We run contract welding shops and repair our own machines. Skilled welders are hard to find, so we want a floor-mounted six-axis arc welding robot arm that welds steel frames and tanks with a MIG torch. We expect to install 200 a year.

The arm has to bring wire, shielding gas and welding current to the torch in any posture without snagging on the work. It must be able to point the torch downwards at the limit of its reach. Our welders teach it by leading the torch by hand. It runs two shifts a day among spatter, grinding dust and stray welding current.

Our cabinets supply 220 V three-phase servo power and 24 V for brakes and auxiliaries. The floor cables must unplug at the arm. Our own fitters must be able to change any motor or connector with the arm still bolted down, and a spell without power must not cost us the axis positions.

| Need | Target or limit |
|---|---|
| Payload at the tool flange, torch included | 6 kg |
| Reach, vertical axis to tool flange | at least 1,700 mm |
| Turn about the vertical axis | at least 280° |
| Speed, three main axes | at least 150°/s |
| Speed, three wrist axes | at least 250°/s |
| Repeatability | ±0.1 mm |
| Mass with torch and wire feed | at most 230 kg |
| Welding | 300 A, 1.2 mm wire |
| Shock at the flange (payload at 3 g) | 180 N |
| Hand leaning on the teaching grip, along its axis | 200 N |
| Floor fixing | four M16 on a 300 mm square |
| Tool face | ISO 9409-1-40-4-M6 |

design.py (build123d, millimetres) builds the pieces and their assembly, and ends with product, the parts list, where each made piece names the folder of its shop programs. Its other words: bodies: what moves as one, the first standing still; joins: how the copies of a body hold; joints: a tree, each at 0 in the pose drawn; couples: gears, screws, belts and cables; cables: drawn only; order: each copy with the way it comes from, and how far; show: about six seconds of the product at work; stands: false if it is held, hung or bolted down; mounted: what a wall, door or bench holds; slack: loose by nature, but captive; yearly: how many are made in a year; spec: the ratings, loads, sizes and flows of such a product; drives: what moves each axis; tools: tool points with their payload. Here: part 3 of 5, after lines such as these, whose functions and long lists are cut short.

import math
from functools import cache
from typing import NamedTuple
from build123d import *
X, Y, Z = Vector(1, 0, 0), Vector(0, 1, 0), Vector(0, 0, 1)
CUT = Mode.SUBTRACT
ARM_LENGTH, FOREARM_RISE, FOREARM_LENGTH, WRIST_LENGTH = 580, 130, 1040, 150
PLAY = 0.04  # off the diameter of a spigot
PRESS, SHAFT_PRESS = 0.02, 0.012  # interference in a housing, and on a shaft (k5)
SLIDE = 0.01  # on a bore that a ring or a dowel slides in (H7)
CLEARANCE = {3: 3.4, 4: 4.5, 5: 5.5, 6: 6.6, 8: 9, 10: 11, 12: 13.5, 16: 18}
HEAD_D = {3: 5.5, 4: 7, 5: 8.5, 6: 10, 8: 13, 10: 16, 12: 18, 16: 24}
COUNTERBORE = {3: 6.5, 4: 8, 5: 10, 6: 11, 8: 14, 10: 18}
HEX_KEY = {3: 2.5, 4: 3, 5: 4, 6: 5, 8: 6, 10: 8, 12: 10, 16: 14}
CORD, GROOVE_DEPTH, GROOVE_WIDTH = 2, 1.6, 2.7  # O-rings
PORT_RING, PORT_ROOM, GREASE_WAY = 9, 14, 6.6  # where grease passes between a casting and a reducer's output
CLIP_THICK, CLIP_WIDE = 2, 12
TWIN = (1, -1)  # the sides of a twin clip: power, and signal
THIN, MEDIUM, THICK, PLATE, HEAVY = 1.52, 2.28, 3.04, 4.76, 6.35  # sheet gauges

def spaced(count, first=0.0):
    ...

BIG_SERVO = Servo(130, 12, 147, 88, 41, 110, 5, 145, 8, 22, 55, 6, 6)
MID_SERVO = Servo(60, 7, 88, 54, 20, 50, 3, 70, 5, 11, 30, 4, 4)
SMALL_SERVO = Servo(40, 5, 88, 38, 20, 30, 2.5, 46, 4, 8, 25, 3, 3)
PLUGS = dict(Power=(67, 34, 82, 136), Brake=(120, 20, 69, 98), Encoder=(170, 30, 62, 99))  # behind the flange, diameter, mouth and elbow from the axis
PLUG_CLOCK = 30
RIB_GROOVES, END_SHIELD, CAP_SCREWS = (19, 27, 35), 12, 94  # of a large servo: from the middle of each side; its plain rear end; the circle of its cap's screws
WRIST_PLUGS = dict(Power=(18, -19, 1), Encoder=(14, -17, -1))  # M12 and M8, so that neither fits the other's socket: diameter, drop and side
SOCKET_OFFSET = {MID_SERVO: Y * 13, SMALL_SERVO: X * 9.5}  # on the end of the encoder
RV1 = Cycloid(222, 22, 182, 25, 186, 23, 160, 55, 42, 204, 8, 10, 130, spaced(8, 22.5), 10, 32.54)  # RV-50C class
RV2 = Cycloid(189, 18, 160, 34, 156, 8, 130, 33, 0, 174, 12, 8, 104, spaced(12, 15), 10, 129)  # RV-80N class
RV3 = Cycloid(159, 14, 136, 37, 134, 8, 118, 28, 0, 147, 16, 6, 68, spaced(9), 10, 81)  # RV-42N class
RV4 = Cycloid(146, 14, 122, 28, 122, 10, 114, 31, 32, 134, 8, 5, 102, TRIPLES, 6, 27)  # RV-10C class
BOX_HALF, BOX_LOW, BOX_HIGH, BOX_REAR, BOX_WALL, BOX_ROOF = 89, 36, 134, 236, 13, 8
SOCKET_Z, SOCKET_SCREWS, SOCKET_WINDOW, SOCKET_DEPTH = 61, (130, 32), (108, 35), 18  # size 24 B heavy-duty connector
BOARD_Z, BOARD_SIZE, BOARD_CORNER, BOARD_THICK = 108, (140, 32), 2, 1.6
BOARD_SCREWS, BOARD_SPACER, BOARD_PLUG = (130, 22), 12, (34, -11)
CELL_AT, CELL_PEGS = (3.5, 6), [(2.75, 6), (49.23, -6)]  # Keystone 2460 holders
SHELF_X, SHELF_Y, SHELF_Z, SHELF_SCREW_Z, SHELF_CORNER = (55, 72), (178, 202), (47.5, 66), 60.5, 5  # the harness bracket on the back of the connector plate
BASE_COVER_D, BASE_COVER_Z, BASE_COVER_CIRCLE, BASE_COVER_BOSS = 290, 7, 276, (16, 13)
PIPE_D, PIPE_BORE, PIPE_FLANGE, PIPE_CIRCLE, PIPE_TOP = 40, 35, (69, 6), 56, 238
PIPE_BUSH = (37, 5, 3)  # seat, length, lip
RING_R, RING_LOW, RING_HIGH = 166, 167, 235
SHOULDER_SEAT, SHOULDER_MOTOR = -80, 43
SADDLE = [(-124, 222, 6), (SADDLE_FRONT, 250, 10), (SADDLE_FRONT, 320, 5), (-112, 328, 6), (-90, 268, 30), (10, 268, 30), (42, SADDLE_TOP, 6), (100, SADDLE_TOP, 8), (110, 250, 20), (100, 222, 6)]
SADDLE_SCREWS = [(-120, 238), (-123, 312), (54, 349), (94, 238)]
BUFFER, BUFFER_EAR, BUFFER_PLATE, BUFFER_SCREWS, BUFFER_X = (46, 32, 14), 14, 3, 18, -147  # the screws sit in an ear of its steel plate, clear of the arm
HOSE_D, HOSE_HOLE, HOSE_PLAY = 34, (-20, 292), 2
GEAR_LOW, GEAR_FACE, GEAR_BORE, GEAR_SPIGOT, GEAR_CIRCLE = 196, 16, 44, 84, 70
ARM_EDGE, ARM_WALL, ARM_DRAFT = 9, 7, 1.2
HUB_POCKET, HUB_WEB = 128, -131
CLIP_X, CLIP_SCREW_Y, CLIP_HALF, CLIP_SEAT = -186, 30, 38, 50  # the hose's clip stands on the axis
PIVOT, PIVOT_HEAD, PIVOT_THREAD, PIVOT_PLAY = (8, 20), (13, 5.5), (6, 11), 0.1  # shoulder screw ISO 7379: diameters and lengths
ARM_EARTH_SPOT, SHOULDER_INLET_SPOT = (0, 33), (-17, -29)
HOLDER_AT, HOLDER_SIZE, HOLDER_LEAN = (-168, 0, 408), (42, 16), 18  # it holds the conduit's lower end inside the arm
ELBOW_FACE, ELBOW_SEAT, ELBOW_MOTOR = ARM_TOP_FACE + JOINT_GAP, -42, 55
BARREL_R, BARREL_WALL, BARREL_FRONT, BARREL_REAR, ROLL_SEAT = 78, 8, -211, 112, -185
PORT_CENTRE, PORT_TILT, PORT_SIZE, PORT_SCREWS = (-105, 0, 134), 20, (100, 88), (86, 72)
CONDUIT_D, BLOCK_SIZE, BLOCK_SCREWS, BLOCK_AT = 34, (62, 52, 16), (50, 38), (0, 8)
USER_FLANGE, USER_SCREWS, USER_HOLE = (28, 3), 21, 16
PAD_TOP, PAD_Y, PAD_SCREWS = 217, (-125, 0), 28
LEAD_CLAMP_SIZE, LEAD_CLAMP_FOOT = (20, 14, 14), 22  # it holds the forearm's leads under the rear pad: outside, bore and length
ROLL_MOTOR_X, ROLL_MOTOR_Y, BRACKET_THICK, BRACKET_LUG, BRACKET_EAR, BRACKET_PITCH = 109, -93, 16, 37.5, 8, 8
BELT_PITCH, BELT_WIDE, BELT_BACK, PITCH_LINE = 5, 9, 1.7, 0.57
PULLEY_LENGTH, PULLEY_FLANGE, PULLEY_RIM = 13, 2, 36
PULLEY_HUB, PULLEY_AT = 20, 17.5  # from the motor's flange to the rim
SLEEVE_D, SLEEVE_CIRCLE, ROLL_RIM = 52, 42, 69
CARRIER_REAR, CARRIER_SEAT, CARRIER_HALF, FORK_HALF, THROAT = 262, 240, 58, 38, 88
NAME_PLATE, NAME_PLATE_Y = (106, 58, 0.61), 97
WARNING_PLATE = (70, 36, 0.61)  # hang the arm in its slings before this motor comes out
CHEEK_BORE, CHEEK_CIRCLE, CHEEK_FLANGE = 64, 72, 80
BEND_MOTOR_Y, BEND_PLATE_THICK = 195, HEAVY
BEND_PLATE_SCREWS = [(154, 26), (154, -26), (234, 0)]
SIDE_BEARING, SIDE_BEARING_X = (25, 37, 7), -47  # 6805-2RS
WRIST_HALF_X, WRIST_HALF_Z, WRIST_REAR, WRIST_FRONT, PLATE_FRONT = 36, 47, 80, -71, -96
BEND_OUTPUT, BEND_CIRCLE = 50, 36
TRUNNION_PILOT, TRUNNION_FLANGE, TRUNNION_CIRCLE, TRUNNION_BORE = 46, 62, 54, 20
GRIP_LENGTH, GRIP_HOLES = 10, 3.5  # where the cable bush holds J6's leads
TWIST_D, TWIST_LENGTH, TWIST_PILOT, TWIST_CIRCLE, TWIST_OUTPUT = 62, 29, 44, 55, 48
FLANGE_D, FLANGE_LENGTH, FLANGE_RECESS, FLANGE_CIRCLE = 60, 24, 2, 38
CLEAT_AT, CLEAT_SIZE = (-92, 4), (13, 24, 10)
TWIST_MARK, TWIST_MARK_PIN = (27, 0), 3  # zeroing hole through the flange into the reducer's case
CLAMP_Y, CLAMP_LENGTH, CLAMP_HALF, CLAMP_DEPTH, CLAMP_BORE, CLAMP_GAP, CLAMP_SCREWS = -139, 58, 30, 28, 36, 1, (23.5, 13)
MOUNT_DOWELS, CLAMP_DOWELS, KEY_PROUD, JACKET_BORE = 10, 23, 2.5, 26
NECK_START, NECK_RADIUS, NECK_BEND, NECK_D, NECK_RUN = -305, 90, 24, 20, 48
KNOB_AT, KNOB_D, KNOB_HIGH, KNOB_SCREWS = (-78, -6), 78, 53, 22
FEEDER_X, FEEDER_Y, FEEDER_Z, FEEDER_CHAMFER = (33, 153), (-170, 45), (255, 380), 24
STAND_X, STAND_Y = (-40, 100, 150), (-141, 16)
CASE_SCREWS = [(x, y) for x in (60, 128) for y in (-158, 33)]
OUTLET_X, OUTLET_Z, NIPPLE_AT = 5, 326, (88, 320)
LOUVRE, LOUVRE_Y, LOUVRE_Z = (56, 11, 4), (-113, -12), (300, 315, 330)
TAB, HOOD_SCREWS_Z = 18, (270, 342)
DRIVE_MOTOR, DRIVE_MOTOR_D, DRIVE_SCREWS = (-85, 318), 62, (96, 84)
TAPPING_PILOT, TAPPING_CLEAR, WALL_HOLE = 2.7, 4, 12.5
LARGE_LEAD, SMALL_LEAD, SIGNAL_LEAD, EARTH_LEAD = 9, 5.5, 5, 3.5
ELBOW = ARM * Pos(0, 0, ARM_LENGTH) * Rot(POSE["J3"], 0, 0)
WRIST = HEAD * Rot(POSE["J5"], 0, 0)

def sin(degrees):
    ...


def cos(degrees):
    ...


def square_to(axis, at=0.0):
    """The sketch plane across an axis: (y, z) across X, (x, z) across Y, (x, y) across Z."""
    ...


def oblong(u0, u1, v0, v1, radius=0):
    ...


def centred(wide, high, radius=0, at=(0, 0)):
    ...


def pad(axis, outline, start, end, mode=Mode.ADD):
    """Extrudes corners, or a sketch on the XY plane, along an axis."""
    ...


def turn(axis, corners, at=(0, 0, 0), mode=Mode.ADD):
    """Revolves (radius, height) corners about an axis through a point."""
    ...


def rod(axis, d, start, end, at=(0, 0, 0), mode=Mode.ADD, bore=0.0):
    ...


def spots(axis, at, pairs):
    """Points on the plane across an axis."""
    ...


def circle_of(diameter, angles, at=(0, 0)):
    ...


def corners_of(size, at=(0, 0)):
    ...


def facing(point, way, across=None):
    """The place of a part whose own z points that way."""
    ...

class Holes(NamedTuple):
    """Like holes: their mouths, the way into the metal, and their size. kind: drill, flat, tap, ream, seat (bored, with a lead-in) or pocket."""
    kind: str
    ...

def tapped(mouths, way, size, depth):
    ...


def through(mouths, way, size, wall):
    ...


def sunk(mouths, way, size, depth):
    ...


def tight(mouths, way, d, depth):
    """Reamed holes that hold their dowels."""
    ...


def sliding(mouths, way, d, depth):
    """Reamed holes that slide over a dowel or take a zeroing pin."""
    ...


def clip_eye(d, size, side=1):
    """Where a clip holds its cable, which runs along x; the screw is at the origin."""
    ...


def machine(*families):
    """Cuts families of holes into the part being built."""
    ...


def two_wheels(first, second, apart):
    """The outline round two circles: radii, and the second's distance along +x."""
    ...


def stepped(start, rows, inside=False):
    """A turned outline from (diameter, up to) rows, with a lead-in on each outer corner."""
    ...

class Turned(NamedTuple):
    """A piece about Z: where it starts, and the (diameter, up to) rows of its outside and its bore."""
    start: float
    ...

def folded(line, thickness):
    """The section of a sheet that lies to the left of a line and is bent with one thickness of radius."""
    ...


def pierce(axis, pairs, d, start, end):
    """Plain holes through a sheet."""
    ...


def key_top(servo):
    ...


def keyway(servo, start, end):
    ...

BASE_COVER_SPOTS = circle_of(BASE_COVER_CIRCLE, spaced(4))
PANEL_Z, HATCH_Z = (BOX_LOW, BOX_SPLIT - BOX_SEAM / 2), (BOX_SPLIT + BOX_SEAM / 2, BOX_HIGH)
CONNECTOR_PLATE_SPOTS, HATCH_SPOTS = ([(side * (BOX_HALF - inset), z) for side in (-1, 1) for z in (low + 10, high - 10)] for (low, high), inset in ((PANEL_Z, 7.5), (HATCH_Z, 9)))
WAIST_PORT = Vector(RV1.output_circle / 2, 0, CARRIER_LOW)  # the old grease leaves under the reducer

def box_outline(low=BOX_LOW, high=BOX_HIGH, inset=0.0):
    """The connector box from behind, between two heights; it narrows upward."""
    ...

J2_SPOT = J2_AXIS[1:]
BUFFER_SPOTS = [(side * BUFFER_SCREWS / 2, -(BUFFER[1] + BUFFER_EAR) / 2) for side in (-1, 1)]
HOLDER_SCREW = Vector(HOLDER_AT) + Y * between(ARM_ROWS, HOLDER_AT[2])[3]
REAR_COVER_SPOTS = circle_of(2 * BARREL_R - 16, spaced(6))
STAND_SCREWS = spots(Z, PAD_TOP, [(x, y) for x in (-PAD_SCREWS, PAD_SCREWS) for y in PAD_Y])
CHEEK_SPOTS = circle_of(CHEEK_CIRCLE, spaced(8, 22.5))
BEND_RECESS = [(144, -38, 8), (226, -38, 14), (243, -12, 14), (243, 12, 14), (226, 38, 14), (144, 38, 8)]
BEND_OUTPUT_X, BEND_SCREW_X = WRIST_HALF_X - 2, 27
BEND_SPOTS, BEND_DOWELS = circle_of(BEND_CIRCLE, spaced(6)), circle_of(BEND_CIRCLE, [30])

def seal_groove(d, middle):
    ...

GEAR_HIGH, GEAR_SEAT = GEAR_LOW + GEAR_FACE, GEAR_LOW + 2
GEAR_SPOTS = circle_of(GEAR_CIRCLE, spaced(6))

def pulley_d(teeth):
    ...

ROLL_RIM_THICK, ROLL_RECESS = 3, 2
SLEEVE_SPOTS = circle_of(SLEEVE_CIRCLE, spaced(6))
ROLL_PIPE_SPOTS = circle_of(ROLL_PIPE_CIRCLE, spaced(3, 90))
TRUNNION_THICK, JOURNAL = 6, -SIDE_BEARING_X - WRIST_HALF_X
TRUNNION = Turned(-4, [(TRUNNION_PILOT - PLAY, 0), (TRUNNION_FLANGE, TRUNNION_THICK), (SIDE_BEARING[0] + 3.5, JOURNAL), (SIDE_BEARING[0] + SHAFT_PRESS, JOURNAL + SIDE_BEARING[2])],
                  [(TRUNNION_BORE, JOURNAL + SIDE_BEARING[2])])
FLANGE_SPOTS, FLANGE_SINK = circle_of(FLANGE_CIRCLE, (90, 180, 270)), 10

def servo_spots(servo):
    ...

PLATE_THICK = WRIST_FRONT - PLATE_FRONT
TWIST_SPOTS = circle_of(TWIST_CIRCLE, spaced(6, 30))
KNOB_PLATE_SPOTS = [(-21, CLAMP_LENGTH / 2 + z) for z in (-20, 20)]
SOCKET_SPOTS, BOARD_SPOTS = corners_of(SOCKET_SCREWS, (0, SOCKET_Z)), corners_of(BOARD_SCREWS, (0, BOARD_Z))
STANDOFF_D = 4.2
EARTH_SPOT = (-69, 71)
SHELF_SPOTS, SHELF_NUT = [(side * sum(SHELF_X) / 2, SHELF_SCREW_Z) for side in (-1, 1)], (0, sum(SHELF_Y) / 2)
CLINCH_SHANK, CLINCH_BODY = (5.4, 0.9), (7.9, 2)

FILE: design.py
CONNECTOR_PLATE_HOLES = [tapped(spots(Z, PLATE, [*SOCKET_SPOTS, *SHELF_SPOTS, EARTH_SPOT]), -Z, 4, PLATE + 2)]
HATCH_HOLES = [Holes("drill", spots(Z, PLATE, BOARD_SPOTS), -Z, STANDOFF_D, PLATE + 0.5)]


def make_connector_plate():
    with BuildPart() as part:
        pad(Z, box_outline(*PANEL_Z), 0, PLATE)
        pad(Z, centred(*SOCKET_WINDOW, 2, (0, SOCKET_Z)), 0, PLATE, CUT)
        pierce(Z, CONNECTOR_PLATE_SPOTS, CLEARANCE[5], 0, PLATE)
        machine(*CONNECTOR_PLATE_HOLES)
    return part.part


def make_harness_bracket():
    """It reaches round the socket's back, and comes out with the connector plate."""
    (inner, outer), (front, rear), (low, top) = SHELF_X, SHELF_Y, SHELF_Z
    with BuildPart() as part:
        pad(X, folded([(front, low), (BOX_REAR, low), (BOX_REAR, top)], MEDIUM), -outer, outer)
        pad(Z, oblong(-inner, inner, rear, BOX_REAR + 10, SHELF_CORNER), low, top, CUT)
        fillet(part.edges().filter_by(Axis.Z).group_by(Axis.Y)[0], SHELF_CORNER)
        pierce(Y, SHELF_SPOTS, CLEARANCE[4], BOX_REAR - MEDIUM, BOX_REAR)
        pierce(Z, [SHELF_NUT], CLINCH_SHANK[0], low, top)
    return part.part


def make_base_cover():
    with BuildPart() as part:
        rod(Z, BASE_COVER_D, 0, THIN)
        pierce(Z, BASE_COVER_SPOTS, CLEARANCE[4], 0, THIN)
    return part.part


def make_battery_hatch():
    with BuildPart() as part:
        pad(Z, box_outline(*HATCH_Z), 0, PLATE)
        pierce(Z, HATCH_SPOTS, CLEARANCE[5], 0, PLATE)
        machine(*HATCH_HOLES)
    return part.part


def make_battery_board():
    with BuildPart() as part:
        pad(Z, centred(*BOARD_SIZE, BOARD_CORNER), 0, BOARD_THICK)
        pierce(Z, corners_of(BOARD_SCREWS), 3.2, 0, BOARD_THICK)
        pierce(Z, [(side * (CELL_AT[0] + x), CELL_AT[1] + side * y) for side in (-1, 1) for x, y in CELL_PEGS], 2.64, 0, BOARD_THICK)
    return part.part


def make_saddle_plate():
    with BuildPart() as part:
        pad(Z, SADDLE, 0, MEDIUM)
        pierce(Z, SADDLE_SCREWS, CLEARANCE[5], 0, MEDIUM)
    return part.part


GROMMET_AT, GROMMET_D = (20, -30), 24
COUPLING_SCREW, COUPLING_D, COUPLING_LENGTH = (4, 14), (20, 16), 44  # power and encoder


def make_rear_cover():
    with BuildPart() as part:
        rod(Z, 2 * BARREL_R - 1, 0, MEDIUM)
        pierce(Z, REAR_COVER_SPOTS, CLEARANCE[4], 0, MEDIUM)
        pierce(Z, [GROMMET_AT], GROMMET_D, 0, MEDIUM)
        pierce(Z, [COUPLING_SCREW], CLEARANCE[5], 0, MEDIUM)
    return part.part


PORT_HOLE, PORT_BUSH = 33, (34, 29)
PORT_PLATE_HOLES = [tapped(spots(Z, PLATE, corners_of(BLOCK_SCREWS, BLOCK_AT)), -Z, 4, PLATE + 2)]


def make_port_plate():
    with BuildPart() as part:
        pad(Z, centred(*PORT_SIZE, 6), 0, PLATE)
        pierce(Z, corners_of(PORT_SCREWS), CLEARANCE[5], 0, PLATE)
        pierce(Z, [BLOCK_AT], PORT_HOLE, 0, PLATE)
        machine(*PORT_PLATE_HOLES)
    return part.part


BEND_SLOT = 2  # to tension the belt
BEND_PLATE_HOLES = [tapped(spots(Z, BEND_PLATE_THICK, servo_spots(MID_SERVO)), -Z, MID_SERVO.screw, BEND_PLATE_THICK + 2)]


def make_bend_plate():
    with BuildPart() as part:
        pad(Z, [(y - BEND_MOTOR_Y - math.copysign(1.5, y - BEND_MOTOR_Y), z - math.copysign(0.5, z), radius) for y, z, radius in BEND_RECESS], 0, BEND_PLATE_THICK)
        rod(Z, MID_SERVO.pilot + 0.2, 0, BEND_PLATE_THICK, mode=CUT)
        with BuildSketch():
            with Locations(*[(y - BEND_MOTOR_Y, z) for y, z in BEND_PLATE_SCREWS]):
                SlotCenterToCenter(BEND_SLOT, CLEARANCE[4])
        extrude(amount=BEND_PLATE_THICK, mode=CUT)
        machine(*BEND_PLATE_HOLES)
    return part.part


def make_pulley_washer():
    with BuildPart() as part:
        rod(Z, PULLEY_RIM, 0, THIN, bore=CLEARANCE[4])
    return part.part


KNOB_SPOTS = [(KNOB_AT[0] + side * KNOB_SCREWS, KNOB_AT[1]) for side in (-1, 1)]
KNOB_FOOT_SPOTS = [(CLAMP_Y + CLAMP_LENGTH / 2 - z, y) for y, z in KNOB_PLATE_SPOTS]
KNOB_PLATE_HOLES = [through(spots(Z, HEAVY, KNOB_SPOTS + KNOB_FOOT_SPOTS), -Z, 4, HEAVY)]


def make_knob_plate():
    (y, z), half, low = KNOB_AT, KNOB_D / 2 - 3, CLAMP_Y - CLAMP_LENGTH / 2
    with BuildPart() as part:
        pad(Z, [(low, -CLAMP_DEPTH, 3), (y - half, -CLAMP_DEPTH, 8), (y - half + 14, z - half, 14), (y + half, z - half, 30), (y + half, z + half, 30), (y - half + 6, z + half, 22), (y - half - 6, -13, 8), (low, -13, 3)], 0, HEAVY)
        machine(*KNOB_PLATE_HOLES)
    return part.part


def make_name_plate():
    with BuildPart() as part:
        pad(Z, centred(*NAME_PLATE[:2], 3), 0, NAME_PLATE[2])
    return part.part


def make_warning_plate():
    with BuildPart() as part:
        pad(Z, centred(*WARNING_PLATE[:2], 3), 0, WARNING_PLATE[2])
    return part.part


# ======== Wire feeder, about J3

WALL_X, CASE_END = FEEDER_X[0] - THICK, FEEDER_X[1] - THIN
TAB_SPOTS = [(y, z) for y in (FEEDER_Y[0] + TAB - 6, FEEDER_Y[1] - TAB + 6) for z in HOOD_SCREWS_Z]
TAB_Z, RELIEF = (HOOD_SCREWS_Z[0] - 7, HOOD_SCREWS_Z[1] + 7), 2
DRIVE_SPOTS = corners_of(DRIVE_SCREWS, DRIVE_MOTOR)
FEEDER_GLAND, GAS_INLET = (112, 300), (NIPPLE_AT[0], 272)  # in the rear wall


def make_feeder_wall():
    with BuildPart() as part:
        pad(Z, oblong(*FEEDER_Y, FEEDER_Z[0] + 0.5, FEEDER_Z[1] - THIN - 0.3, 2), 0, THICK)
        pierce(Z, [DRIVE_MOTOR], DRIVE_MOTOR_D + 1, 0, THICK)
        pierce(Z, DRIVE_SPOTS, CLEARANCE[6], 0, THICK)
        pierce(Z, TAB_SPOTS, TAPPING_CLEAR, 0, THICK)
    return part.part

def make_feeder_stand():
    top, (front, rear), (left, knee, right) = FEEDER_Z[0], STAND_Y, STAND_X
    line = [(FEEDER_Y[0], top - MEDIUM), (front, top - MEDIUM), (front, PAD_TOP), (rear, PAD_TOP), (rear, top - MEDIUM), (FEEDER_Y[1], top - MEDIUM)]
    with BuildPart() as part:
        pad(X, folded(line, MEDIUM), left, right)
        pad(Y, [(knee, PAD_TOP - 1), (right + 1, PAD_TOP - 1), (right + 1, top - 3 * MEDIUM), (right, top - 3 * MEDIUM), (knee, PAD_TOP + 3 * MEDIUM)], *FEEDER_Y, CUT)
        pierce(Z, [(screw.X, screw.Y) for screw in STAND_SCREWS], CLEARANCE[6], PAD_TOP, top)
        pierce(Z, CASE_SCREWS, CLEARANCE[5], PAD_TOP, top)
    return part.part


CASE_TOP = FEEDER_Z[1] - THIN - 0.3
CASE_SIDE = [(FEEDER_X[0], FEEDER_Z[0]), (CASE_END, FEEDER_Z[0]), (CASE_END, CASE_TOP - FEEDER_CHAMFER + 0.5), (CASE_END - FEEDER_CHAMFER + 0.5, CASE_TOP), (FEEDER_X[0], CASE_TOP)]


def make_feeder_case():
    (front, rear), low = FEEDER_Y, FEEDER_Z[0]
    with BuildPart() as part:
        pad(X, folded([(front, CASE_TOP), (front, low), (rear, low), (rear, CASE_TOP)], THIN), FEEDER_X[0], CASE_END)
        pad(Y, CASE_SIDE, front, rear, Mode.INTERSECT)
        for edge, out in ((FEEDER_X[0], -1), (CASE_END, 1)):
            root = edge - out * (2 * THIN + 1)
            pad(Y, oblong(*sorted((root, edge + out)), TAB_Z[0] - RELIEF, TAB_Z[1] + RELIEF), front, rear, CUT)
            for wall, inward in ((front, 1), (rear, -1)):
                pad(Z, folded([(root, wall), (edge, wall), (edge, wall + inward * TAB)][::out * inward], THIN), *TAB_Z)
        pierce(X, TAB_SPOTS, TAPPING_PILOT, FEEDER_X[0], CASE_END)
        pierce(Z, CASE_SCREWS, CLEARANCE[5], low, low + THIN)
        pierce(Y, [NIPPLE_AT], WALL_HOLE, front, front + THIN)
        pierce(Y, [FEEDER_GLAND, GAS_INLET], WALL_HOLE, rear - THIN, rear)
    return part.part


def louvre():
    long, wide, high = LOUVRE
    with BuildPart() as form:
        pad(X, [(-wide / 2, 0), (wide / 2, 0), (-wide / 2, high)], -long / 2, long / 2)
        pad(Y, [(-long / 2, 0), (long / 2, 0), (long / 2 - high, high), (high - long / 2, high)], -wide, wide, Mode.INTERSECT)
    return form.part


def make_feeder_hood():
    side, (low, top) = FEEDER_X[1], FEEDER_Z
    places = [facing((side, y, z), X, Y) for y in LOUVRE_Y for z in LOUVRE_Z]
    with BuildPart() as part:
        pad(Y, folded([(side, low), (side, top - FEEDER_CHAMFER), (side - FEEDER_CHAMFER, top), (WALL_X, top)], THIN), *FEEDER_Y)
        add([place * louvre() for place in places])
        add([place * Pos(0, 0, -THIN) * louvre() for place in places], mode=CUT)
        pierce(X, TAB_SPOTS, TAPPING_CLEAR, CASE_END, side)
    return part.part


# ======== Bought: servos. The flange's face is z = 0 and the shaft points along +z


def fluted(servo):
    """The square body, with a flute at each corner for the screw."""
    half, flute = servo.frame / 2, servo.bolt_circle / 2 * cos(45) - HEAD_D[servo.screw] / 2 - servo.frame / 65
    quarter = [(half, -flute, servo.frame / 40), (half, flute, servo.frame / 40), (flute, flute, servo.frame / 20)]
    return [(x * cos(a) - y * sin(a), x * sin(a) + y * cos(a), r) for a in spaced(4) for x, y, r in quarter]


def brake_start(servo):
    return -round(0.72 * servo.length)


def socket_thread(lead):
    behind, d, mouth, _ = PLUGS[lead]
    return {"male": True, "d": d - 6, "pitch": 1.5, "from": (0, -mouth, -behind), "to": (0, -mouth - 8, -behind)}


def servo_socket(lead, root):
    behind, d, mouth, _ = PLUGS[lead]
    pad(Y, centred(d + 6, min(d + 6, 34), 3, (0, -behind)), -root, -mouth)
    rod(Y, d - 6, -mouth - 8, -mouth, (0, 0, -behind))


def small_socket(servo, lead):
    """Where a socket stands on the encoder of a wrist servo."""
    return SOCKET_OFFSET[servo] * WRIST_PLUGS[lead][2] - Z * (servo.length + servo.cap)


def small_threads(servo):
    return [{"male": True, "d": d - 6, "pitch": 1, "from": tuple(small_socket(servo, lead)), "to": tuple(small_socket(servo, lead) - Z * 8)} for lead, (d, *_) in WRIST_PLUGS.items()]


def cooling_ribs(start, end):
    with BuildSketch() as grooves:
        with Locations(*[(side * BIG_SERVO.frame / 2, way * y) for side in (-1, 1) for way in (-1, 1) for y in RIB_GROOVES]):
            Rectangle(6, 4)
    for quarter in (0, 90):
        pad(Z, grooves.sketch.rotate(Axis.Z, quarter), start, end, CUT)


@cache
def servo_stator(servo):
    with BuildPart() as part:
        pad(Z, centred(servo.frame, servo.frame, servo.frame / 12), -servo.flange, 0)
        pad(Z, fluted(servo), brake_start(servo), -servo.flange)
        turn(Z, [(0, 0), (servo.pilot / 2 - PLAY / 2, 0), (servo.pilot / 2 - PLAY / 2, servo.pilot_high - 0.5), (servo.pilot / 2 - 0.5, servo.pilot_high), (0, servo.pilot_high)])
        if servo is BIG_SERVO:
            cooling_ribs(brake_start(servo), -servo.flange - 3)
            servo_socket("Power", servo.frame / 2 - 1)
        rod(Z, 0.54 * servo.frame + 1, brake_start(servo), -servo.flange - 3, mode=CUT)
        rod(Z, servo.shaft + 6.1, -servo.flange - 3, servo.pilot_high, mode=CUT)
        pierce(Z, servo_spots(servo), CLEARANCE[servo.screw], -servo.flange, 0)
    return part.part


def shaft_thread(servo):
    return [tapped([Z * servo.shaft_length], -Z, 6 if servo is BIG_SERVO else 4, 16 if servo is BIG_SERVO else 11)] if servo is not SMALL_SERVO else []


def keyed_shaft(servo, shoulder, end):
    turn(Z, [(0, shoulder), (servo.shaft / 2 - 0.01, shoulder), (servo.shaft / 2 - 0.01, end - 0.5), (servo.shaft / 2 - 0.5, end), (0, end)])
    pad(X, centred(servo.key - 0.02, end - shoulder - 2, servo.key / 2 - 0.1, (0, (shoulder + end) / 2)), servo.shaft / 2 - 1, key_top(servo))


@cache
def servo_rotor(servo):
    with BuildPart() as part:
        rod(Z, servo.shaft, -servo.length - servo.cap / 2, 0)
        rod(Z, 0.54 * servo.frame, brake_start(servo) + 1, -servo.flange - 4)
        rod(Z, servo.shaft + 6, -servo.flange - 4, servo.shoulder)
        keyed_shaft(servo, servo.shoulder, servo.shaft_length)
        machine(*shaft_thread(servo))
    return part.part


@cache
def servo_brake(servo):
    with BuildPart() as part:
        pad(Z, fluted(servo), -servo.length, brake_start(servo))
        if servo is BIG_SERVO:
            cooling_ribs(END_SHIELD - servo.length, brake_start(servo))
            for spot in circle_of(servo.frame - 10, spaced(4, 45)):  # heads of the tie bolts
                turn(Z, [(0, 0), (4, 0, 1), (4, END_SHIELD - 4), (0, END_SHIELD - 4)], (*spot, 4 - servo.length))
            servo_socket("Brake", servo.frame / 2 - 1)
        rod(Z, servo.shaft + 0.1, -servo.length, brake_start(servo), mode=CUT)
    return part.part


@cache
def servo_encoder(servo):
    end = -servo.length - servo.cap
    with BuildPart() as part:
        turn(Z, [(0, end), (servo.cap_d / 2, end, 3), (servo.cap_d / 2, -servo.length), (0, -servo.length)])
        if servo is BIG_SERVO:
            pad(Z, [(-36, -24), (-19, -PLUGS["Encoder"][2] + 3, 4), (19, -PLUGS["Encoder"][2] + 3, 4), (36, -24)], end + 1, -servo.length)
            servo_socket("Encoder", servo.cap_d / 2)
            for spot in circle_of(CAP_SCREWS, spaced(4, 45)):
                turn(-Z, [(0, 0), (5, 0), (5, 6), (2.8, 6), (2.8, 9, 1), (0, 9)], (*spot, -servo.length))
        else:
            for thread in small_threads(servo):
                rod(Z, thread["d"], -8, 0, thread["from"])
        rod(Z, servo.shaft + 1, -servo.length - servo.cap / 2 - 1, -servo.length, mode=CUT)
    return part.part


@cache
def angled_plug(d, drop):
    """Its mouth is z = 0; the cable leaves toward -x."""
    with BuildPart() as part:
        turn(Z, [(0, -8.5), (d / 2 - 3, -8.5), (d / 2 - 3, 0), (d / 2, 0, 1), (d / 2, -10, 1), (d / 2 - 2, -10), (d / 2 - 2, drop), (0, drop)])
        turn(X, [(0, 0.55 * d), (d / 2 - 2, 0.55 * d), (d / 2 - 2, 0.55 * d - 2), (d / 2 + 1, 0.55 * d - 2, 1), (d / 2 + 1, -0.5 * d, 1), (0.35 * d, -0.6 * d), (0.35 * d, -d, 2), (0, -d)], (0, 0, drop))
    return part.part


@cache
def large_plug(lead):
    """It has a screwed cap, a web down its neck, and a saddle on its cable."""
    _, d, mouth, elbow = PLUGS[lead]
    drop = mouth - elbow
    with BuildPart() as part:
        add(angled_plug(d, drop))
        turn(X, [(0, 0.5 * d), (0.6 * d, 0.5 * d), (0.6 * d, 0.7 * d, 1.5), (0, 0.7 * d)], (0, 0, drop))
        pad(Y, [(0, -11), (d / 2, -11), (0.62 * d, drop), (0, drop)], -0.13 * d, 0.13 * d)
        pad(X, centred(1.3 * d, 0.4 * d, 2, (0, drop)), -0.9 * d, -0.65 * d)
    return part.part


def plug_place(lead):
    behind, _, mouth, _ = PLUGS[lead]
    return facing((0, -mouth, -behind), Y, (cos(PLUG_CLOCK), 0, -sin(PLUG_CLOCK)))


# ======== Bought: reducers. The seat of the case is z = 0 and the output lies toward +z

OUTPUT_STEP, SEAL_AT = 5, -6
GREASE_WAYS = {RV1: (WAIST_PORT.X, 0), RV2: (SHOULDER_INLET_SPOT[0], -SHOULDER_INLET_SPOT[1]), RV3: (0, 0)}
ROLL_PULLEY_Y = ROLL_MOTOR_Y - PULLEY_AT - PULLEY_LENGTH - ROLL_RIM_THICK
SLEEVE_END = ROLL_SEAT - ROLL_PULLEY_Y - ROLL_RECESS


def case_spots(unit):
    return circle_of(unit.case_circle, spaced(unit.case_count, 180 / unit.case_count))


def cycloid_case(unit):
    pilot, bore, end = unit.pilot_d / 2 - PLAY / 2, unit.output_d / 2 + 0.1, unit.flange + unit.nose
    with BuildPart() as part:
        turn(Z, [(bore - 8, -unit.pilot), (pilot - 1, -unit.pilot), (pilot, 1 - unit.pilot), (pilot, 0), (unit.flange_d / 2, 0), (unit.flange_d / 2, unit.flange, 1),
                 (unit.nose_d / 2, unit.flange), (unit.nose_d / 2, end, 1), (bore, end), (bore, OUTPUT_STEP), (bore - 8, OUTPUT_STEP)])
        seal_groove(unit.pilot_d, SEAL_AT)
        pierce(Z, case_spots(unit), CLEARANCE[unit.case_screw], 0, unit.flange)
    return part.part


def output_holes(unit):
    holes = [tapped(spots(Z, unit.output, circle_of(unit.output_circle, unit.output_angles)), -Z, unit.output_screw, 18)]
    return holes + [tapped(spots(Z, unit.output, ROLL_PIPE_SPOTS), -Z, 3, 8)] * (unit is RV4)


def cycloid_output(unit):
    radius, back = unit.output_d / 2 - PLAY / 2, 2 - unit.pilot
    with BuildPart() as part:
        turn(Z, [(unit.bore / 2, back), (radius - 8, back), (radius - 8, OUTPUT_STEP + 0.1), (radius, OUTPUT_STEP + 0.1), (radius, unit.output - 0.8), (radius - 0.8, unit.output), (unit.bore / 2, unit.output)])
        if unit is RV1:
            turn(Z, [(0, back), (GEAR_SPIGOT / 2 + 0.5, back), (GEAR_SPIGOT / 2 + 0.5, -18.9), (30.05, -18.9), (30.05, 5.1), (0, 5.1)], mode=CUT)
        else:
            rod(Z, SLEEVE_D + 0.1 if unit is RV4 else 24.2, back, 0.1 if unit is RV4 else 22 - unit.pilot, mode=CUT)
        if unit in GREASE_WAYS:
            rod(Z, GREASE_WAY, back, unit.output, (*GREASE_WAYS[unit], 0), CUT)
        machine(*output_holes(unit))
    return part.part


WAIST_INPUT_HOLES = [tapped(spots(Z, RING_LOW - GEAR_SEAT, GEAR_SPOTS), Z, 5, 10)]
ROLL_INPUT_HOLES = [tapped(spots(Z, SLEEVE_END, SLEEVE_SPOTS), Z, 3, 10)]


def waist_input():
    with BuildPart() as part:
        turn(Z, Turned(RING_LOW - GEAR_SEAT, [(GEAR_SPIGOT - PLAY, -19), (60, 5)], [(GEAR_BORE, 5)]).section)
        machine(*WAIST_INPUT_HOLES)
    return part.part


def roll_input():
    with BuildPart() as part:
        turn(Z, Turned(SLEEVE_END, [(SLEEVE_D - PLAY, 0)], [(RV4.bore, 0)]).section)
        machine(*ROLL_INPUT_HOLES)
    return part.part


INPUT_SCREW_Z = BIG_SERVO.shaft_length + 7


def input_gear(reach):
    """The reducer's input gear, on the motor's shaft; reach is from the motor's flange to the reducer's back."""
    with BuildPart() as part:
        turn(Z, Turned(BIG_SERVO.shoulder, [(36, BIG_SERVO.shaft_length + 4), (24, reach + 20)],
                       [(BIG_SERVO.shaft, BIG_SERVO.shaft_length + 1), (CLEARANCE[6], INPUT_SCREW_Z), (COUNTERBORE[6], reach + 20)]).section)
        keyway(BIG_SERVO, 0, BIG_SERVO.shaft_length + 1)
    return part.part


BEND_FLANGE, BEND_FACE = 6, CARRIER_HALF - BEND_OUTPUT_X
BEND_SHOULDER = PULLEY_AT - BEND_PLATE_THICK
BEND_OUTPUT_HOLES = [tapped(spots(Z, BEND_FACE, BEND_SPOTS), -Z, 4, 11)]
BEND_DOWEL_HOLES = tight(spots(Z, BEND_FACE, [(y, -z) for y, z in BEND_DOWELS]), -Z, 5, 6)
BEND_INPUT_HOLES = [tapped([Z * (BEND_SHOULDER + PULLEY_LENGTH - 0.5)], -Z, 4, 11)]


def bend_case():
    with BuildPart() as part:
        turn(Z, Turned(-10, [(46, -BEND_FLANGE), (CHEEK_FLANGE, 0), (CHEEK_BORE - PLAY, CARRIER_HALF - FORK_HALF)], [(17.1, -3), (31, 7), (BEND_OUTPUT + 0.1, CARRIER_HALF - FORK_HALF)]).section)
        pierce(Z, CHEEK_SPOTS, CLEARANCE[4], -BEND_FLANGE, 0)
    return part.part


def bend_output():
    with BuildPart() as part:
        turn(Z, [(0, 7.1), *stepped(7.1, [(BEND_OUTPUT - PLAY, BEND_FACE)]), (0, BEND_FACE)])
        machine(*BEND_OUTPUT_HOLES, BEND_DOWEL_HOLES)
    return part.part


def bend_input():
    """Its z points out of the cheek, as the motor's does."""
    with BuildPart() as part:
        rod(Z, 30, -6.5, 2.5)
        rod(Z, 17, 0, BEND_SHOULDER)
        keyed_shaft(MID_SERVO, BEND_SHOULDER, BEND_SHOULDER + PULLEY_LENGTH - 0.5)
        machine(*BEND_INPUT_HOLES)
    return part.part


TWIST_FACE, TWIST_SINK = WRIST_LENGTH + PLATE_FRONT - FLANGE_LENGTH + FLANGE_RECESS, 5.5
TWIST_OUTPUT_HOLES = [tapped(spots(Z, TWIST_FACE, FLANGE_SPOTS), -Z, 5, 10)]
TWIST_INPUT_HOLES = [tapped([Vector(10, 0, 14)], -X, 3, 6)]


def twist_case():
    with BuildPart() as part:
        turn(Z, Turned(-3, [(TWIST_PILOT - PLAY, 0), (TWIST_D, TWIST_LENGTH)], [(28.2, 10), (TWIST_OUTPUT + 0.1, TWIST_LENGTH)]).section)
        machine(through(spots(Z, TWIST_LENGTH, TWIST_SPOTS), -Z, 3, TWIST_LENGTH), sunk(spots(Z, TWIST_LENGTH, TWIST_SPOTS), -Z, 3, TWIST_SINK))
        machine(sliding(spots(Z, TWIST_LENGTH, [TWIST_MARK]), -Z, TWIST_MARK_PIN, 5))
    return part.part


def twist_output():
    with BuildPart() as part:
        turn(Z, [(0, 10.1), *stepped(10.1, [(TWIST_OUTPUT - PLAY, TWIST_FACE)]), (0, TWIST_FACE)])
        machine(*TWIST_OUTPUT_HOLES)
    return part.part


def twist_input():
    """The wave generator, on the motor's shaft."""
    with BuildPart() as part:
        turn(Z, Turned(SMALL_SERVO.shoulder, [(20, PLATE_THICK), (28, PLATE_THICK + 9.5)], [(SMALL_SERVO.shaft, PLATE_THICK + 9.5)]).section)
        keyway(SMALL_SERVO, 0, PLATE_THICK + 9.5)
        machine(*TWIST_INPUT_HOLES)
    return part.part


# ======== Bought: torch. Each ring is turned about the torch's y

NECK_END = Pos(0, NECK_START, -NECK_RADIUS) * Rot(NECK_BEND, 0, 0) * Pos(0, -NECK_RUN, NECK_RADIUS)
TORCH_TIP = -107
TORCH_RINGS = {  # material, finish, grams, (radius, y) from the cable's end down; the last four from the neck's end
    "Torch sleeve": ("PA6", "black plastic", 150, [(23.5, 0, 2), (23.5, -30), (21, -48), (21, -56), (22, -56), (22, -60), (21, -60), (21, -70), (22, -70), (22, -74), (21, -74), (21, -88, 2)]),
    "Torch collar": ("brass", "brass", 160, [(20, -88), (20, -108, 0.5)]),
    "Torch holder": ("brass", "brass", 290, [(JACKET_BORE / 2, -108), (JACKET_BORE / 2, -172)]),
    "Torch jacket": ("phenolic laminate", "black plastic", 40, [(CLAMP_BORE / 2, -108), (CLAMP_BORE / 2, -169), (19.5, -169), (19.5, -172)]),
    "Torch ring": ("brass", "brass", 90, [(21, -172, 0.5), (21, -182)]),
    "Torch bellows": ("steel", "black rubber", 140, [(15, -228), (15, -240), (18.5, -246, 3), (14, -252, 2), (17, -258, 3), (13.5, -263), (13.5, -274)]),
    "Torch ferrule": ("brass", "brass", 35, [(10.5, 0, 0.5), (10.5, -20)]),
    "Torch nozzle": ("copper", "chrome", 75, [(10, -20), (10, -42), (10.5, -42), (10.5, -59), (10, -59), (9.5, -83)]),
    "Torch diffuser": ("ceramic", "#e8e2cf plastic", 8, [(9, -83), (9, -92), (7, -97)]),
    "Contact tip": ("copper", "chrome", 12, [(6.5, -97), (6, TORCH_TIP, 1)]),
}


def torch_ring(name):
    outline = TORCH_RINGS[name][-1]
    with BuildPart() as part:
        turn(Y, [(1, outline[0][1]), *outline, (1, outline[-1][1])])
    return part.part


GAS_NIPPLE = Vector(-24, -84, -5)


def torch_sleeve():
    with BuildPart() as part:
        add(torch_ring("Torch sleeve"))
        pad(X, oblong(GAS_NIPPLE.Y - 3, -53, -10, 6, 2), GAS_NIPPLE.X, -18)
        for y in (-58, -72):  # screws of its bands
            turn(-X, [(0, 0), (3, 0), (3, 4.5, 1), (0, 4.5)], (GAS_NIPPLE.X, y, 1))
        rod(X, 5, 18, 23, (0, -78, 0), CUT)
    return part.part


def torch_jacket():
    """It insulates the holder from the clamp, and takes the clamp's key pin."""
    with BuildPart() as part:
        add(torch_ring("Torch jacket"))
        add(torch_ring("Torch holder"), mode=CUT)
        rod(Z, 4 + 2 * SLIDE, -CLAMP_BORE / 2 - 1, KEY_PROUD + 0.5 - CLAMP_BORE / 2, (0, CLAMP_Y, 0), CUT)
    return part.part


def torch_sensor():
    with BuildPart() as part:
        pad(Y, [(-20, -14), (-13, -21), (13, -21), (20, -14), (20, 14), (13, 21), (-13, 21), (-20, 14)], -182, -228)
        pad(Z, oblong(-15, 15, -227, -183, 2), 21, 23.5)
        for spot in corners_of((22, 35), (0, -205)):
            turn(Z, [(0, 23.5), (2.8, 23.5), (2.8, 25.3, 1.2), (0, 25.3)], (*spot, 0))
        pad(X, oblong(-214, -190, -2, 16, 2), 20, 36)
        rod(X, 13, 36, 46, (0, -204, 10))
        rod(X, 8, -26, -20, (0, -196, -5))
    return part.part


def torch_band(radius):
    with BuildPart() as part:
        rod(Y, 2 * radius + 1.6, -3.5, 3.5, bore=2 * radius)
        pad(Z, centred(10, 7, 1), radius + 0.2, radius + 4)
    return part.part


def torch_block():
    with BuildPart() as part:
        pad(Y, centred(28, 28, 3), -274, -298)
        rod(X, 13, 14, 26, (0, -286, 8))
        turn(-X, [(0, 0), (3.5, 0), (3.5, 3, 1.5), (0, 3)], (-14, -288, 4))
    return part.part


def torch_neck():
    with BuildPart() as part:
        with BuildLine(Plane.YZ) as path:
            Line((-298, 0), (NECK_START, 0))
            bend = JernArc((NECK_START, 0), (-1, 0), NECK_RADIUS, NECK_BEND)
            PolarLine(bend @ 1, NECK_RUN, 180 + NECK_BEND)
        with BuildSketch(square_to(Y, -298)):
            Circle(NECK_D / 2)
            Circle(2.5, mode=CUT)
        sweep(path=path.line)
    return part.part


KNOB_HOLES = [tapped(spots(Z, 0, [(-KNOB_SCREWS, 0), (KNOB_SCREWS, 0)]), Z, 4, 8)]


def knob_base():
    with BuildPart() as part:
        turn(Z, [(0, 0), (KNOB_D / 2 - 2, 0), (KNOB_D / 2, 4, 3), (KNOB_D / 2 - 2, 16, 6), (29, 22), (0, 22)])
        machine(*KNOB_HOLES)
    return part.part


def knob_cap():
    with BuildPart() as part:
        turn(Z, [(0, 22), (28, 22), (27, 27, 2), (23.5, 27), (21, 40, 30), (23, KNOB_HIGH - 2, 2), (0, KNOB_HIGH)])
    return part.part


# ======== Bought: wire drive and gas valve, about J3

DRIVE_HOLES = [tapped(spots(X, WALL_X, DRIVE_SPOTS), -X, 6, 12)]
OUTLET = (OUTLET_X, 0, OUTLET_Z)
EURO_THREAD = {"d": 33, "pitch": 2, "from": (OUTLET_X, FEEDER_Y[0], OUTLET_Z), "to": (OUTLET_X, FEEDER_Y[0] - 12, OUTLET_Z)}
GAS_HOSE_D, GAS_BORE, GAS_BEND, PUSH_IN = 8, 5, 20, 10
VALVE_PORT = (FEEDER_Y[0] + 18, NIPPLE_AT[1] - 15)  # (y, z) of the inlet, on the valve's underside
INLET_SOCKET = FEEDER_Y[1] - 18
NIPPLE_LENGTH, VALVE_BARB = 28, 9  # the valve's nut, 10.1 in its bore, passes over the barb
LATCH_PIN = Vector(2, FEEDER_Y[0], 273)


def wall_thread(spot, start, end):
    return {"male": True, "d": 12, "pitch": 1.75, "from": (spot[0], start, spot[1]), "to": (spot[0], end, spot[1])}


def guide_and_knobs(mode):
    """The wire's inlet guide and the stems of the pressure knobs."""
    pad(Y, oblong(-22, 16, 300, 350, 6), -36, -18, mode)
    for side in (-1, 1):
        turn(Z, [(0, 350), (4, 350), (4, 374), (11, 374), (11, 398, 3), (0, 398)], (OUTLET_X, DRIVE_MOTOR[0] + side * 24, 0), mode)


def wire_drive():
    y, z = DRIVE_MOTOR
    with BuildPart() as part:
        pad(X, oblong(FEEDER_Y[0] + 22, -18, 262, 372, 10), 14, WALL_X)
        pad(Y, oblong(-28, WALL_X - 4, 262, 372, 8), FEEDER_Y[0], FEEDER_Y[0] + 24)
        guide_and_knobs(Mode.ADD)
        rod(Y, 14, -18, 6, OUTLET, bore=5)  # coupling of the wire's conduit
        rod(Y, 24, FEEDER_Y[0] + 24, 0, (-8, 0, 273))  # insulated 35-50 plug for the welding lead
        for side in (-1, 1):
            for roll in (-1, 1):
                rod(X, 37, -6, 14, (0, y + side * 24, OUTLET_Z + roll * 19))
        turn(X, [(0, WALL_X), (DRIVE_MOTOR_D / 2, WALL_X), (DRIVE_MOTOR_D / 2, 138, 4), (0, 138)], (0, y, z))
        rod(Y, EURO_THREAD["d"], FEEDER_Y[0] - 12, FEEDER_Y[0], OUTLET)
        pad(Y, [(x + OUTLET_X, z + 295) for x, z in hexagon(8)], FEEDER_Y[0] - 4, FEEDER_Y[0])  # bolt of the socket
        with BuildSketch() as seams:
            with Locations((8, 362)):
                Circle(8)
                Circle(6, mode=CUT)
                Rectangle(16, 8, align=(Align.CENTER, Align.MAX), mode=CUT)
            with Locations((19, 295)):
                Rectangle(16, 1)
        pad(Y, seams.sketch, FEEDER_Y[0], FEEDER_Y[0] + 2, CUT)
        machine(*DRIVE_HOLES, Holes("drill", [Vector(8, FEEDER_Y[0], 356), LATCH_PIN], Y, 3, 5))
    return part.part


def guard_latch():
    with BuildPart() as part:
        pad(Y, [(-8, 268, 2), (-2, 263, 2), (12, 278, 3), (6, 283, 3)], FEEDER_Y[0] - 6, FEEDER_Y[0])
        rod(Y, 3, 0, 4.5, LATCH_PIN)
    return part.part


def roll_guard():
    with BuildPart() as part:
        pad(Y, oblong(-28, 14, 286, 372, 4), FEEDER_Y[0] + 24, -18)
        pad(Y, oblong(-26, 20, 288, 370, 2), FEEDER_Y[0], -20, CUT)
        guide_and_knobs(CUT)
    return part.part


def torch_connector():
    face, bore = FEEDER_Y[0], EURO_THREAD["d"] / 2
    with BuildPart() as part:
        turn(Y, [(0, face - 13), (bore, face - 13), (bore, face), (25, face, 2), (25, face - 22, 2), (22, face - 24), (22, face - 34), (25, face - 36, 1), (25, face - 44, 1),
                 (23, face - 46), (21, face - 93, 2), (0, face - 93)], OUTLET)
    return part.part


def gas_valve():
    face, at = FEEDER_Y[0], (NIPPLE_AT[0], 0, NIPPLE_AT[1])
    with BuildPart() as part:
        pad(Y, centred(30, 44, 4, (NIPPLE_AT[0], NIPPLE_AT[1] + 7)), face + THIN, face + 34)
        turn(Y, [(0, face + THIN), (6, face + THIN), (6, face - 10), (3.8, face - 10), (3.8, face - 16), (VALVE_BARB / 2, face - 16), (3.5, face - NIPPLE_LENGTH), (0, face - NIPPLE_LENGTH)], at)
        rod(Y, GAS_BORE, face - NIPPLE_LENGTH, VALVE_PORT[0] + GAS_BORE, at, CUT)
        rod(Z, GAS_BORE - 1, VALVE_PORT[1], NIPPLE_AT[1], (NIPPLE_AT[0], VALVE_PORT[0], 0), CUT)
        rod(Z, GAS_HOSE_D - 0.4, VALVE_PORT[1], VALVE_PORT[1] + PUSH_IN, (NIPPLE_AT[0], VALVE_PORT[0], 0), CUT)
    return part.part


def gas_inlet():
    face, at = FEEDER_Y[1], (GAS_INLET[0], 0, GAS_INLET[1])
    with BuildPart() as part:
        pad(Y, [(x + GAS_INLET[0], z + GAS_INLET[1]) for x, z in hexagon(17)], face, face + 6)
        turn(Y, [(0, INLET_SOCKET), (6, INLET_SOCKET), (6, face + 1), (4.5, face + 1), (4.5, face + 16), (5.5, face + 16), (4, face + NIPPLE_LENGTH), (0, face + NIPPLE_LENGTH)], at)
        rod(Y, GAS_BORE, INLET_SOCKET, face + NIPPLE_LENGTH, at, CUT)
        rod(Y, GAS_HOSE_D - 0.4, INLET_SOCKET, INLET_SOCKET + PUSH_IN, at, CUT)
    return part.part


def gas_hose():
    (y, top), (x, low) = VALVE_PORT, GAS_INLET
    with BuildPart() as part:
        with BuildLine(square_to(X, x)) as path:
            FilletPolyline((y, top + PUSH_IN), (y, low), (INLET_SOCKET + PUSH_IN, low), radius=GAS_BEND)
        with BuildSketch(Plane((x, y, top + PUSH_IN))):
            Circle(GAS_HOSE_D / 2)
            Circle(GAS_BORE / 2, mode=CUT)
        sweep(path=path.line)
    return part.part


# ======== Bought: fittings

SOCKET_FLANGE = 4


def harness_socket():
    """Size 24 B bulkhead housing with its frame of pin modules and its locking levers."""
    half = SOCKET_SCREWS[0] / 2
    with BuildPart() as part:
        pad(Z, centred(2 * half + 10, 43, 4), 0, SOCKET_FLANGE)
        pad(Z, centred(2 * half - 10, 43, 5), SOCKET_FLANGE, 29)
        pad(Z, centred(2 * half - 18, 35, 3), 14, 29, CUT)
        pad(Z, centred(2 * half - 26, 33, 2), -SOCKET_DEPTH, 24)
        for side in (-1, 1):
            lever = [(side * (half - 22), 12), (side * (half + 6), 20, 3), (side * (half + 6), 30, 3), (side * (half - 22), 22)]
            pad(Y, lever, -24, -21.5)
            pad(Y, lever, 21.5, 24)
        pierce(Z, corners_of(SOCKET_SCREWS), CLEARANCE[4], 0, SOCKET_FLANGE)
    return part.part


def user_socket():
    """A square-flange socket, with the feeder's plug in it."""
    wide, thick = USER_FLANGE
    with BuildPart() as part:
        pad(Z, centred(wide, wide, 3), 0, thick)
        turn(Z, [(0, -8), (USER_HOLE / 2 - 0.3, -8), (USER_HOLE / 2 - 0.3, 0), (10, 0), (10, 7), (11.5, 7), (11.5, 20, 1), (9, 20), (9, 32), (5, 38), (0, 38)])
        pierce(Z, corners_of((USER_SCREWS, USER_SCREWS)), CLEARANCE[3], 0, thick)
    return part.part


def clinch_nut():
    with BuildPart() as part:
        rod(Z, CLINCH_BODY[0], 0, CLINCH_BODY[1], bore=4)
        rod(Z, CLINCH_SHANK[0], -CLINCH_SHANK[1], 0, bore=4)
    return part.part


LOCK_WASHER, LUG_THICK, LUG_BARREL = (8, 4.3, 1), 0.8, (10, 0, 11)  # the washer's height is over its teeth


def earth_lug():
    with BuildPart() as part:
        pad(Z, two_wheels(4, 2.5, LUG_BARREL[0]), 0, LUG_THICK)
        rod(Z, 4.5, 0, -LUG_BARREL[2] + LUG_THICK, LUG_BARREL)
        rod(Z, 4.3, 0, LUG_THICK, mode=CUT)
    return part.part


@cache
def buffer():
    wide, long, high = BUFFER
    with BuildPart() as part:
        pad(Z, centred(wide, long, 3), 0, high)
        fillet(part.edges().group_by(Axis.Z)[-1], 2)
        pad(Z, oblong(-wide / 2, wide / 2, -long / 2 - BUFFER_EAR, 0, 3), 0, BUFFER_PLATE)
        pierce(Z, BUFFER_SPOTS, CLEARANCE[5], 0, BUFFER_PLATE)
    return part.part


@cache
def sleeve(outside, bore, length):
    with BuildPart() as part:
        edge = min(0.4, (outside - bore) / 5, length / 4)
        turn(Z, [(bore / 2, 0, bore and edge), (outside / 2, 0, edge), (outside / 2, length, edge), (bore / 2, length, bore and edge)])
    return part.part


@cache
def stud_buffer(size, thread):
    (d, high), (stud, length) = size, thread
    with BuildPart() as part:
        turn(Z, [(0, -length), (stud / 2, -length), (stud / 2, 0), (d / 2, 0), (d / 2, high, 2), (0, high)])
    return part.part


@cache
def pipe_bush():
    """Its rounded lip keeps the cables off the end of the waist pipe."""
    d, length, lip = PIPE_BUSH
    bore, outside = PIPE_BORE / 2, d / 2 + PRESS
    with BuildPart() as part:
        turn(Z, [(bore, -length), (outside, -length, 0.5), (outside, 0), (PIPE_D / 2 + 2, 0), (PIPE_D / 2 + 2, lip, 1), (bore, lip, lip)])
    return part.part


def hose_clip():
    seat_x = HUB_WEB - CLIP_SEAT
    with BuildPart() as part:
        rod(Z, HOSE_D + 2 * CLIP_THICK, -8, 8, X * CLIP_X)
        pad(X, centred(2 * CLIP_HALF, 16, 4), seat_x - CLIP_THICK, seat_x)
        rod(Z, HOSE_D, -8, 8, X * CLIP_X, CUT)
        pierce(X, [(side * CLIP_SCREW_Y, 0) for side in (-1, 1)], CLEARANCE[6], seat_x - CLIP_THICK, seat_x)
    return part.part


def pivot_screw():
    (d, shoulder), (head, high), (thread, length) = PIVOT, PIVOT_HEAD, PIVOT_THREAD
    with BuildPart() as part:
        turn(Z, [(0, -length), *stepped(-length, [(thread, 0), (d - PLAY, shoulder), (head, shoulder + high)]), (0, shoulder + high)])
        pad(Z, hexagon(d / 2), shoulder + high, shoulder + high / 2, CUT)
    return part.part


HOLDER_FOOT = HOLDER_SCREW.Y - ARM_WALL
HOLDER_HOLES = [tapped([Y * HOLDER_FOOT], -Y, 6, 12)]


def conduit_holder():
    d, long = HOLDER_SIZE
    with BuildPart() as part:
        rod(Z, d, -long / 2, long / 2)
        pad(Y, centred(long + 4, long, 2), 0, HOLDER_FOOT)
        rod(Z, CONDUIT_D, -long / 2, long / 2, mode=CUT)
        machine(*HOLDER_HOLES)
    return part.part


LEAD_CLAMP_HOLES = [tapped([Y * LEAD_CLAMP_FOOT], -Y, 6, 10)]


def lead_clamp():
    d, bore, long = LEAD_CLAMP_SIZE
    with BuildPart() as part:
        rod(Z, d, -long / 2, long / 2)
        pad(Y, centred(long, long, 2), 0, LEAD_CLAMP_FOOT)
        rod(Z, bore, -long / 2, long / 2, mode=CUT)
        machine(*LEAD_CLAMP_HOLES)
    return part.part


def p_clip(size, *diameters):
    """With two diameters it is a twin clip."""
    with BuildPart() as part:
        for side, d in zip(TWIN, diameters):
            eye = clip_eye(d, size, side)
            rod(X, d + 2 * CLIP_THICK, -CLIP_WIDE / 2, CLIP_WIDE / 2, eye)
            pad(Z, oblong(-CLIP_WIDE / 2, CLIP_WIDE / 2, *sorted((-6 * side, eye.Y))), 0, CLIP_THICK)
            rod(X, d, -CLIP_WIDE / 2, CLIP_WIDE / 2, eye, CUT)
        pierce(Z, [(0, 0)], CLEARANCE[size], 0, CLIP_THICK)
    return part.part

def cleat():
    long, wide, high = CLEAT_SIZE
    with BuildPart() as part:
        pad(Z, oblong(3 - long, 3, -wide / 2, wide / 2, 1), 0, high)
        pierce(Z, [(0, 0)], CLEARANCE[3], 0, high)
    return part.part


def grommet():
    radius = GROMMET_D / 2
    with BuildPart() as part:
        turn(Z, [(7.5, -2), (radius, -2), (radius + 0.8, 0), (radius, 0), (radius, MEDIUM), (radius + 3, MEDIUM), (radius + 3, MEDIUM + 3, 1.5), (7.5, MEDIUM + 3, 1)])
    return part.part


def cable_bush():
    """It lines the trunnion's bore, which squeezes it on the two leads."""
    end, bore, outside = JOURNAL + SIDE_BEARING[2], TRUNNION_BORE / 2 - 2, TRUNNION_BORE / 2 + 0.2
    with BuildPart() as part:
        turn(Z, [(bore, TRUNNION.start, 0.8), (outside, TRUNNION.start, 0.8), (outside, end), (outside + 2, end), (outside + 2, end + 2, 1), (0, end + 2), (0, end - GRIP_LENGTH), (bore, end - GRIP_LENGTH)])
        for side, d in zip(TWIN, (SMALL_LEAD, SIGNAL_LEAD)):
            rod(Z, d, end - GRIP_LENGTH, end + 2, Y * -side * GRIP_HOLES, CUT)
    return part.part


@cache
def blanking_plug():
    with BuildPart() as part:
        turn(Z, [(0, -7), (6.2, -7), (COUNTERBORE[8] / 2 + 0.2, -6), (COUNTERBORE[8] / 2 + 0.2, 0), (8.5, 0), (8.5, 1.5, 1), (0, 1.5)])
    return part.part


def belt(first, second, apart):
    """Its wheels lie along +x, and it stands on z = 0."""
    with BuildPart() as part:
        pad(Z, two_wheels(pulley_d(first) / 2 + BELT_BACK, pulley_d(second) / 2 + BELT_BACK, apart), 0, BELT_WIDE)
        pad(Z, two_wheels(pulley_d(first) / 2, pulley_d(second) / 2, apart), 0, BELT_WIDE, CUT)
    return part.part


def ring_bore(pilot):
    """The stock ring for a groove in a pilot: it is stretched a little."""
    return math.floor(pilot - 2 * GROOVE_DEPTH)


@cache
def o_ring(bore, cord=CORD):
    with BuildPart() as part:
        Torus((bore + cord) / 2, cord / 2)
    return part.part


def bearing_ring(size, inner):
    bore, outside, wide = size
    race = round(bore + 0.32 * (outside - bore), 1)
    with BuildPart() as part:
        add(sleeve(race, bore, wide) if inner else sleeve(outside, race + 0.1, wide))
        with Locations(Z * wide / 2):
            Torus(race / 2, 1.2 if inner else 1.25, mode=Mode.ADD if inner else CUT)
    return part.part


def hexagon(across):
    return circle_of(across / cos(30), spaced(6))


@cache
def gland():
    with BuildPart() as part:
        turn(Z, [(0, -8), (6, -8), (6, 5.5), (8.35, 5.5), (8.35, 17), (6, 22), (0, 22)])
        pad(Z, hexagon(15), 0, 3.5)
    return part.part


@cache
def nut(size, across, high):
    with BuildPart() as part:
        pad(Z, hexagon(across), 0, high)
        rod(Z, size, 0, high, mode=CUT)
    return part.part


@cache
def lock_nut():
    with BuildPart() as part:
        pad(Z, hexagon(8), 0, 4.7)
        turn(Z, [(0, 4.7), (3.75, 4.7), (3.2, 6.2), (0, 6.2)])
        rod(Z, 5, 0, 6.2, mode=CUT)
    return part.part


@cache
def screw(standard):
    kind, sizes = standard.split()
    d, length = (float(size) for size in sizes.lstrip("M").split("x"))
    shank = [(0, -length), (0.38 * d, -length), (d / 2, 0.12 * d - length), (d / 2, 0)]
    head = {"ISO4762": lambda: [(HEAD_D[d] / 2, 0), (HEAD_D[d] / 2, 0.9 * d), (HEAD_D[d] / 2 - 0.1 * d, d), (0, d)],
            "ISO7380": lambda: [(0.95 * d, 0), (0.95 * d, 0.2 * d, 0.15 * d), (0.4 * d, 0.55 * d), (0, 0.55 * d)],
            "TAPPING": lambda: [(3.3, 0), (3.3, 2.9, 1.4), (0, 2.9)],
            "ISO4026": lambda: [(0, 0)]}[kind]()
    key = HEX_KEY[d] if kind == "ISO4762" else d / 2
    with BuildPart() as part:
        turn(Z, shank + head)
        pad(Z, hexagon(key), head[-1][1], head[-1][1] - 0.42 * d, CUT)
    return part.part


# ======== Where the units sit

FLOOR = Location()
WAIST_UNIT = facing((0, 0, RING_LOW), -Z, X)
SHOULDER_UNIT = facing((SHOULDER_SEAT, *J2_SPOT), -X, Y)
ELBOW_UNIT = ELBOW * facing((ELBOW_SEAT, 0, 0), -X, Y)
ROLL_UNIT = ELBOW * facing((0, ROLL_SEAT, FOREARM_RISE), -Y, X)
BEND_UNIT = facing((CARRIER_HALF, 0, 0), -X, Y)
TWIST_UNIT = WRIST * facing((0, PLATE_FRONT, 0), -Y, X)
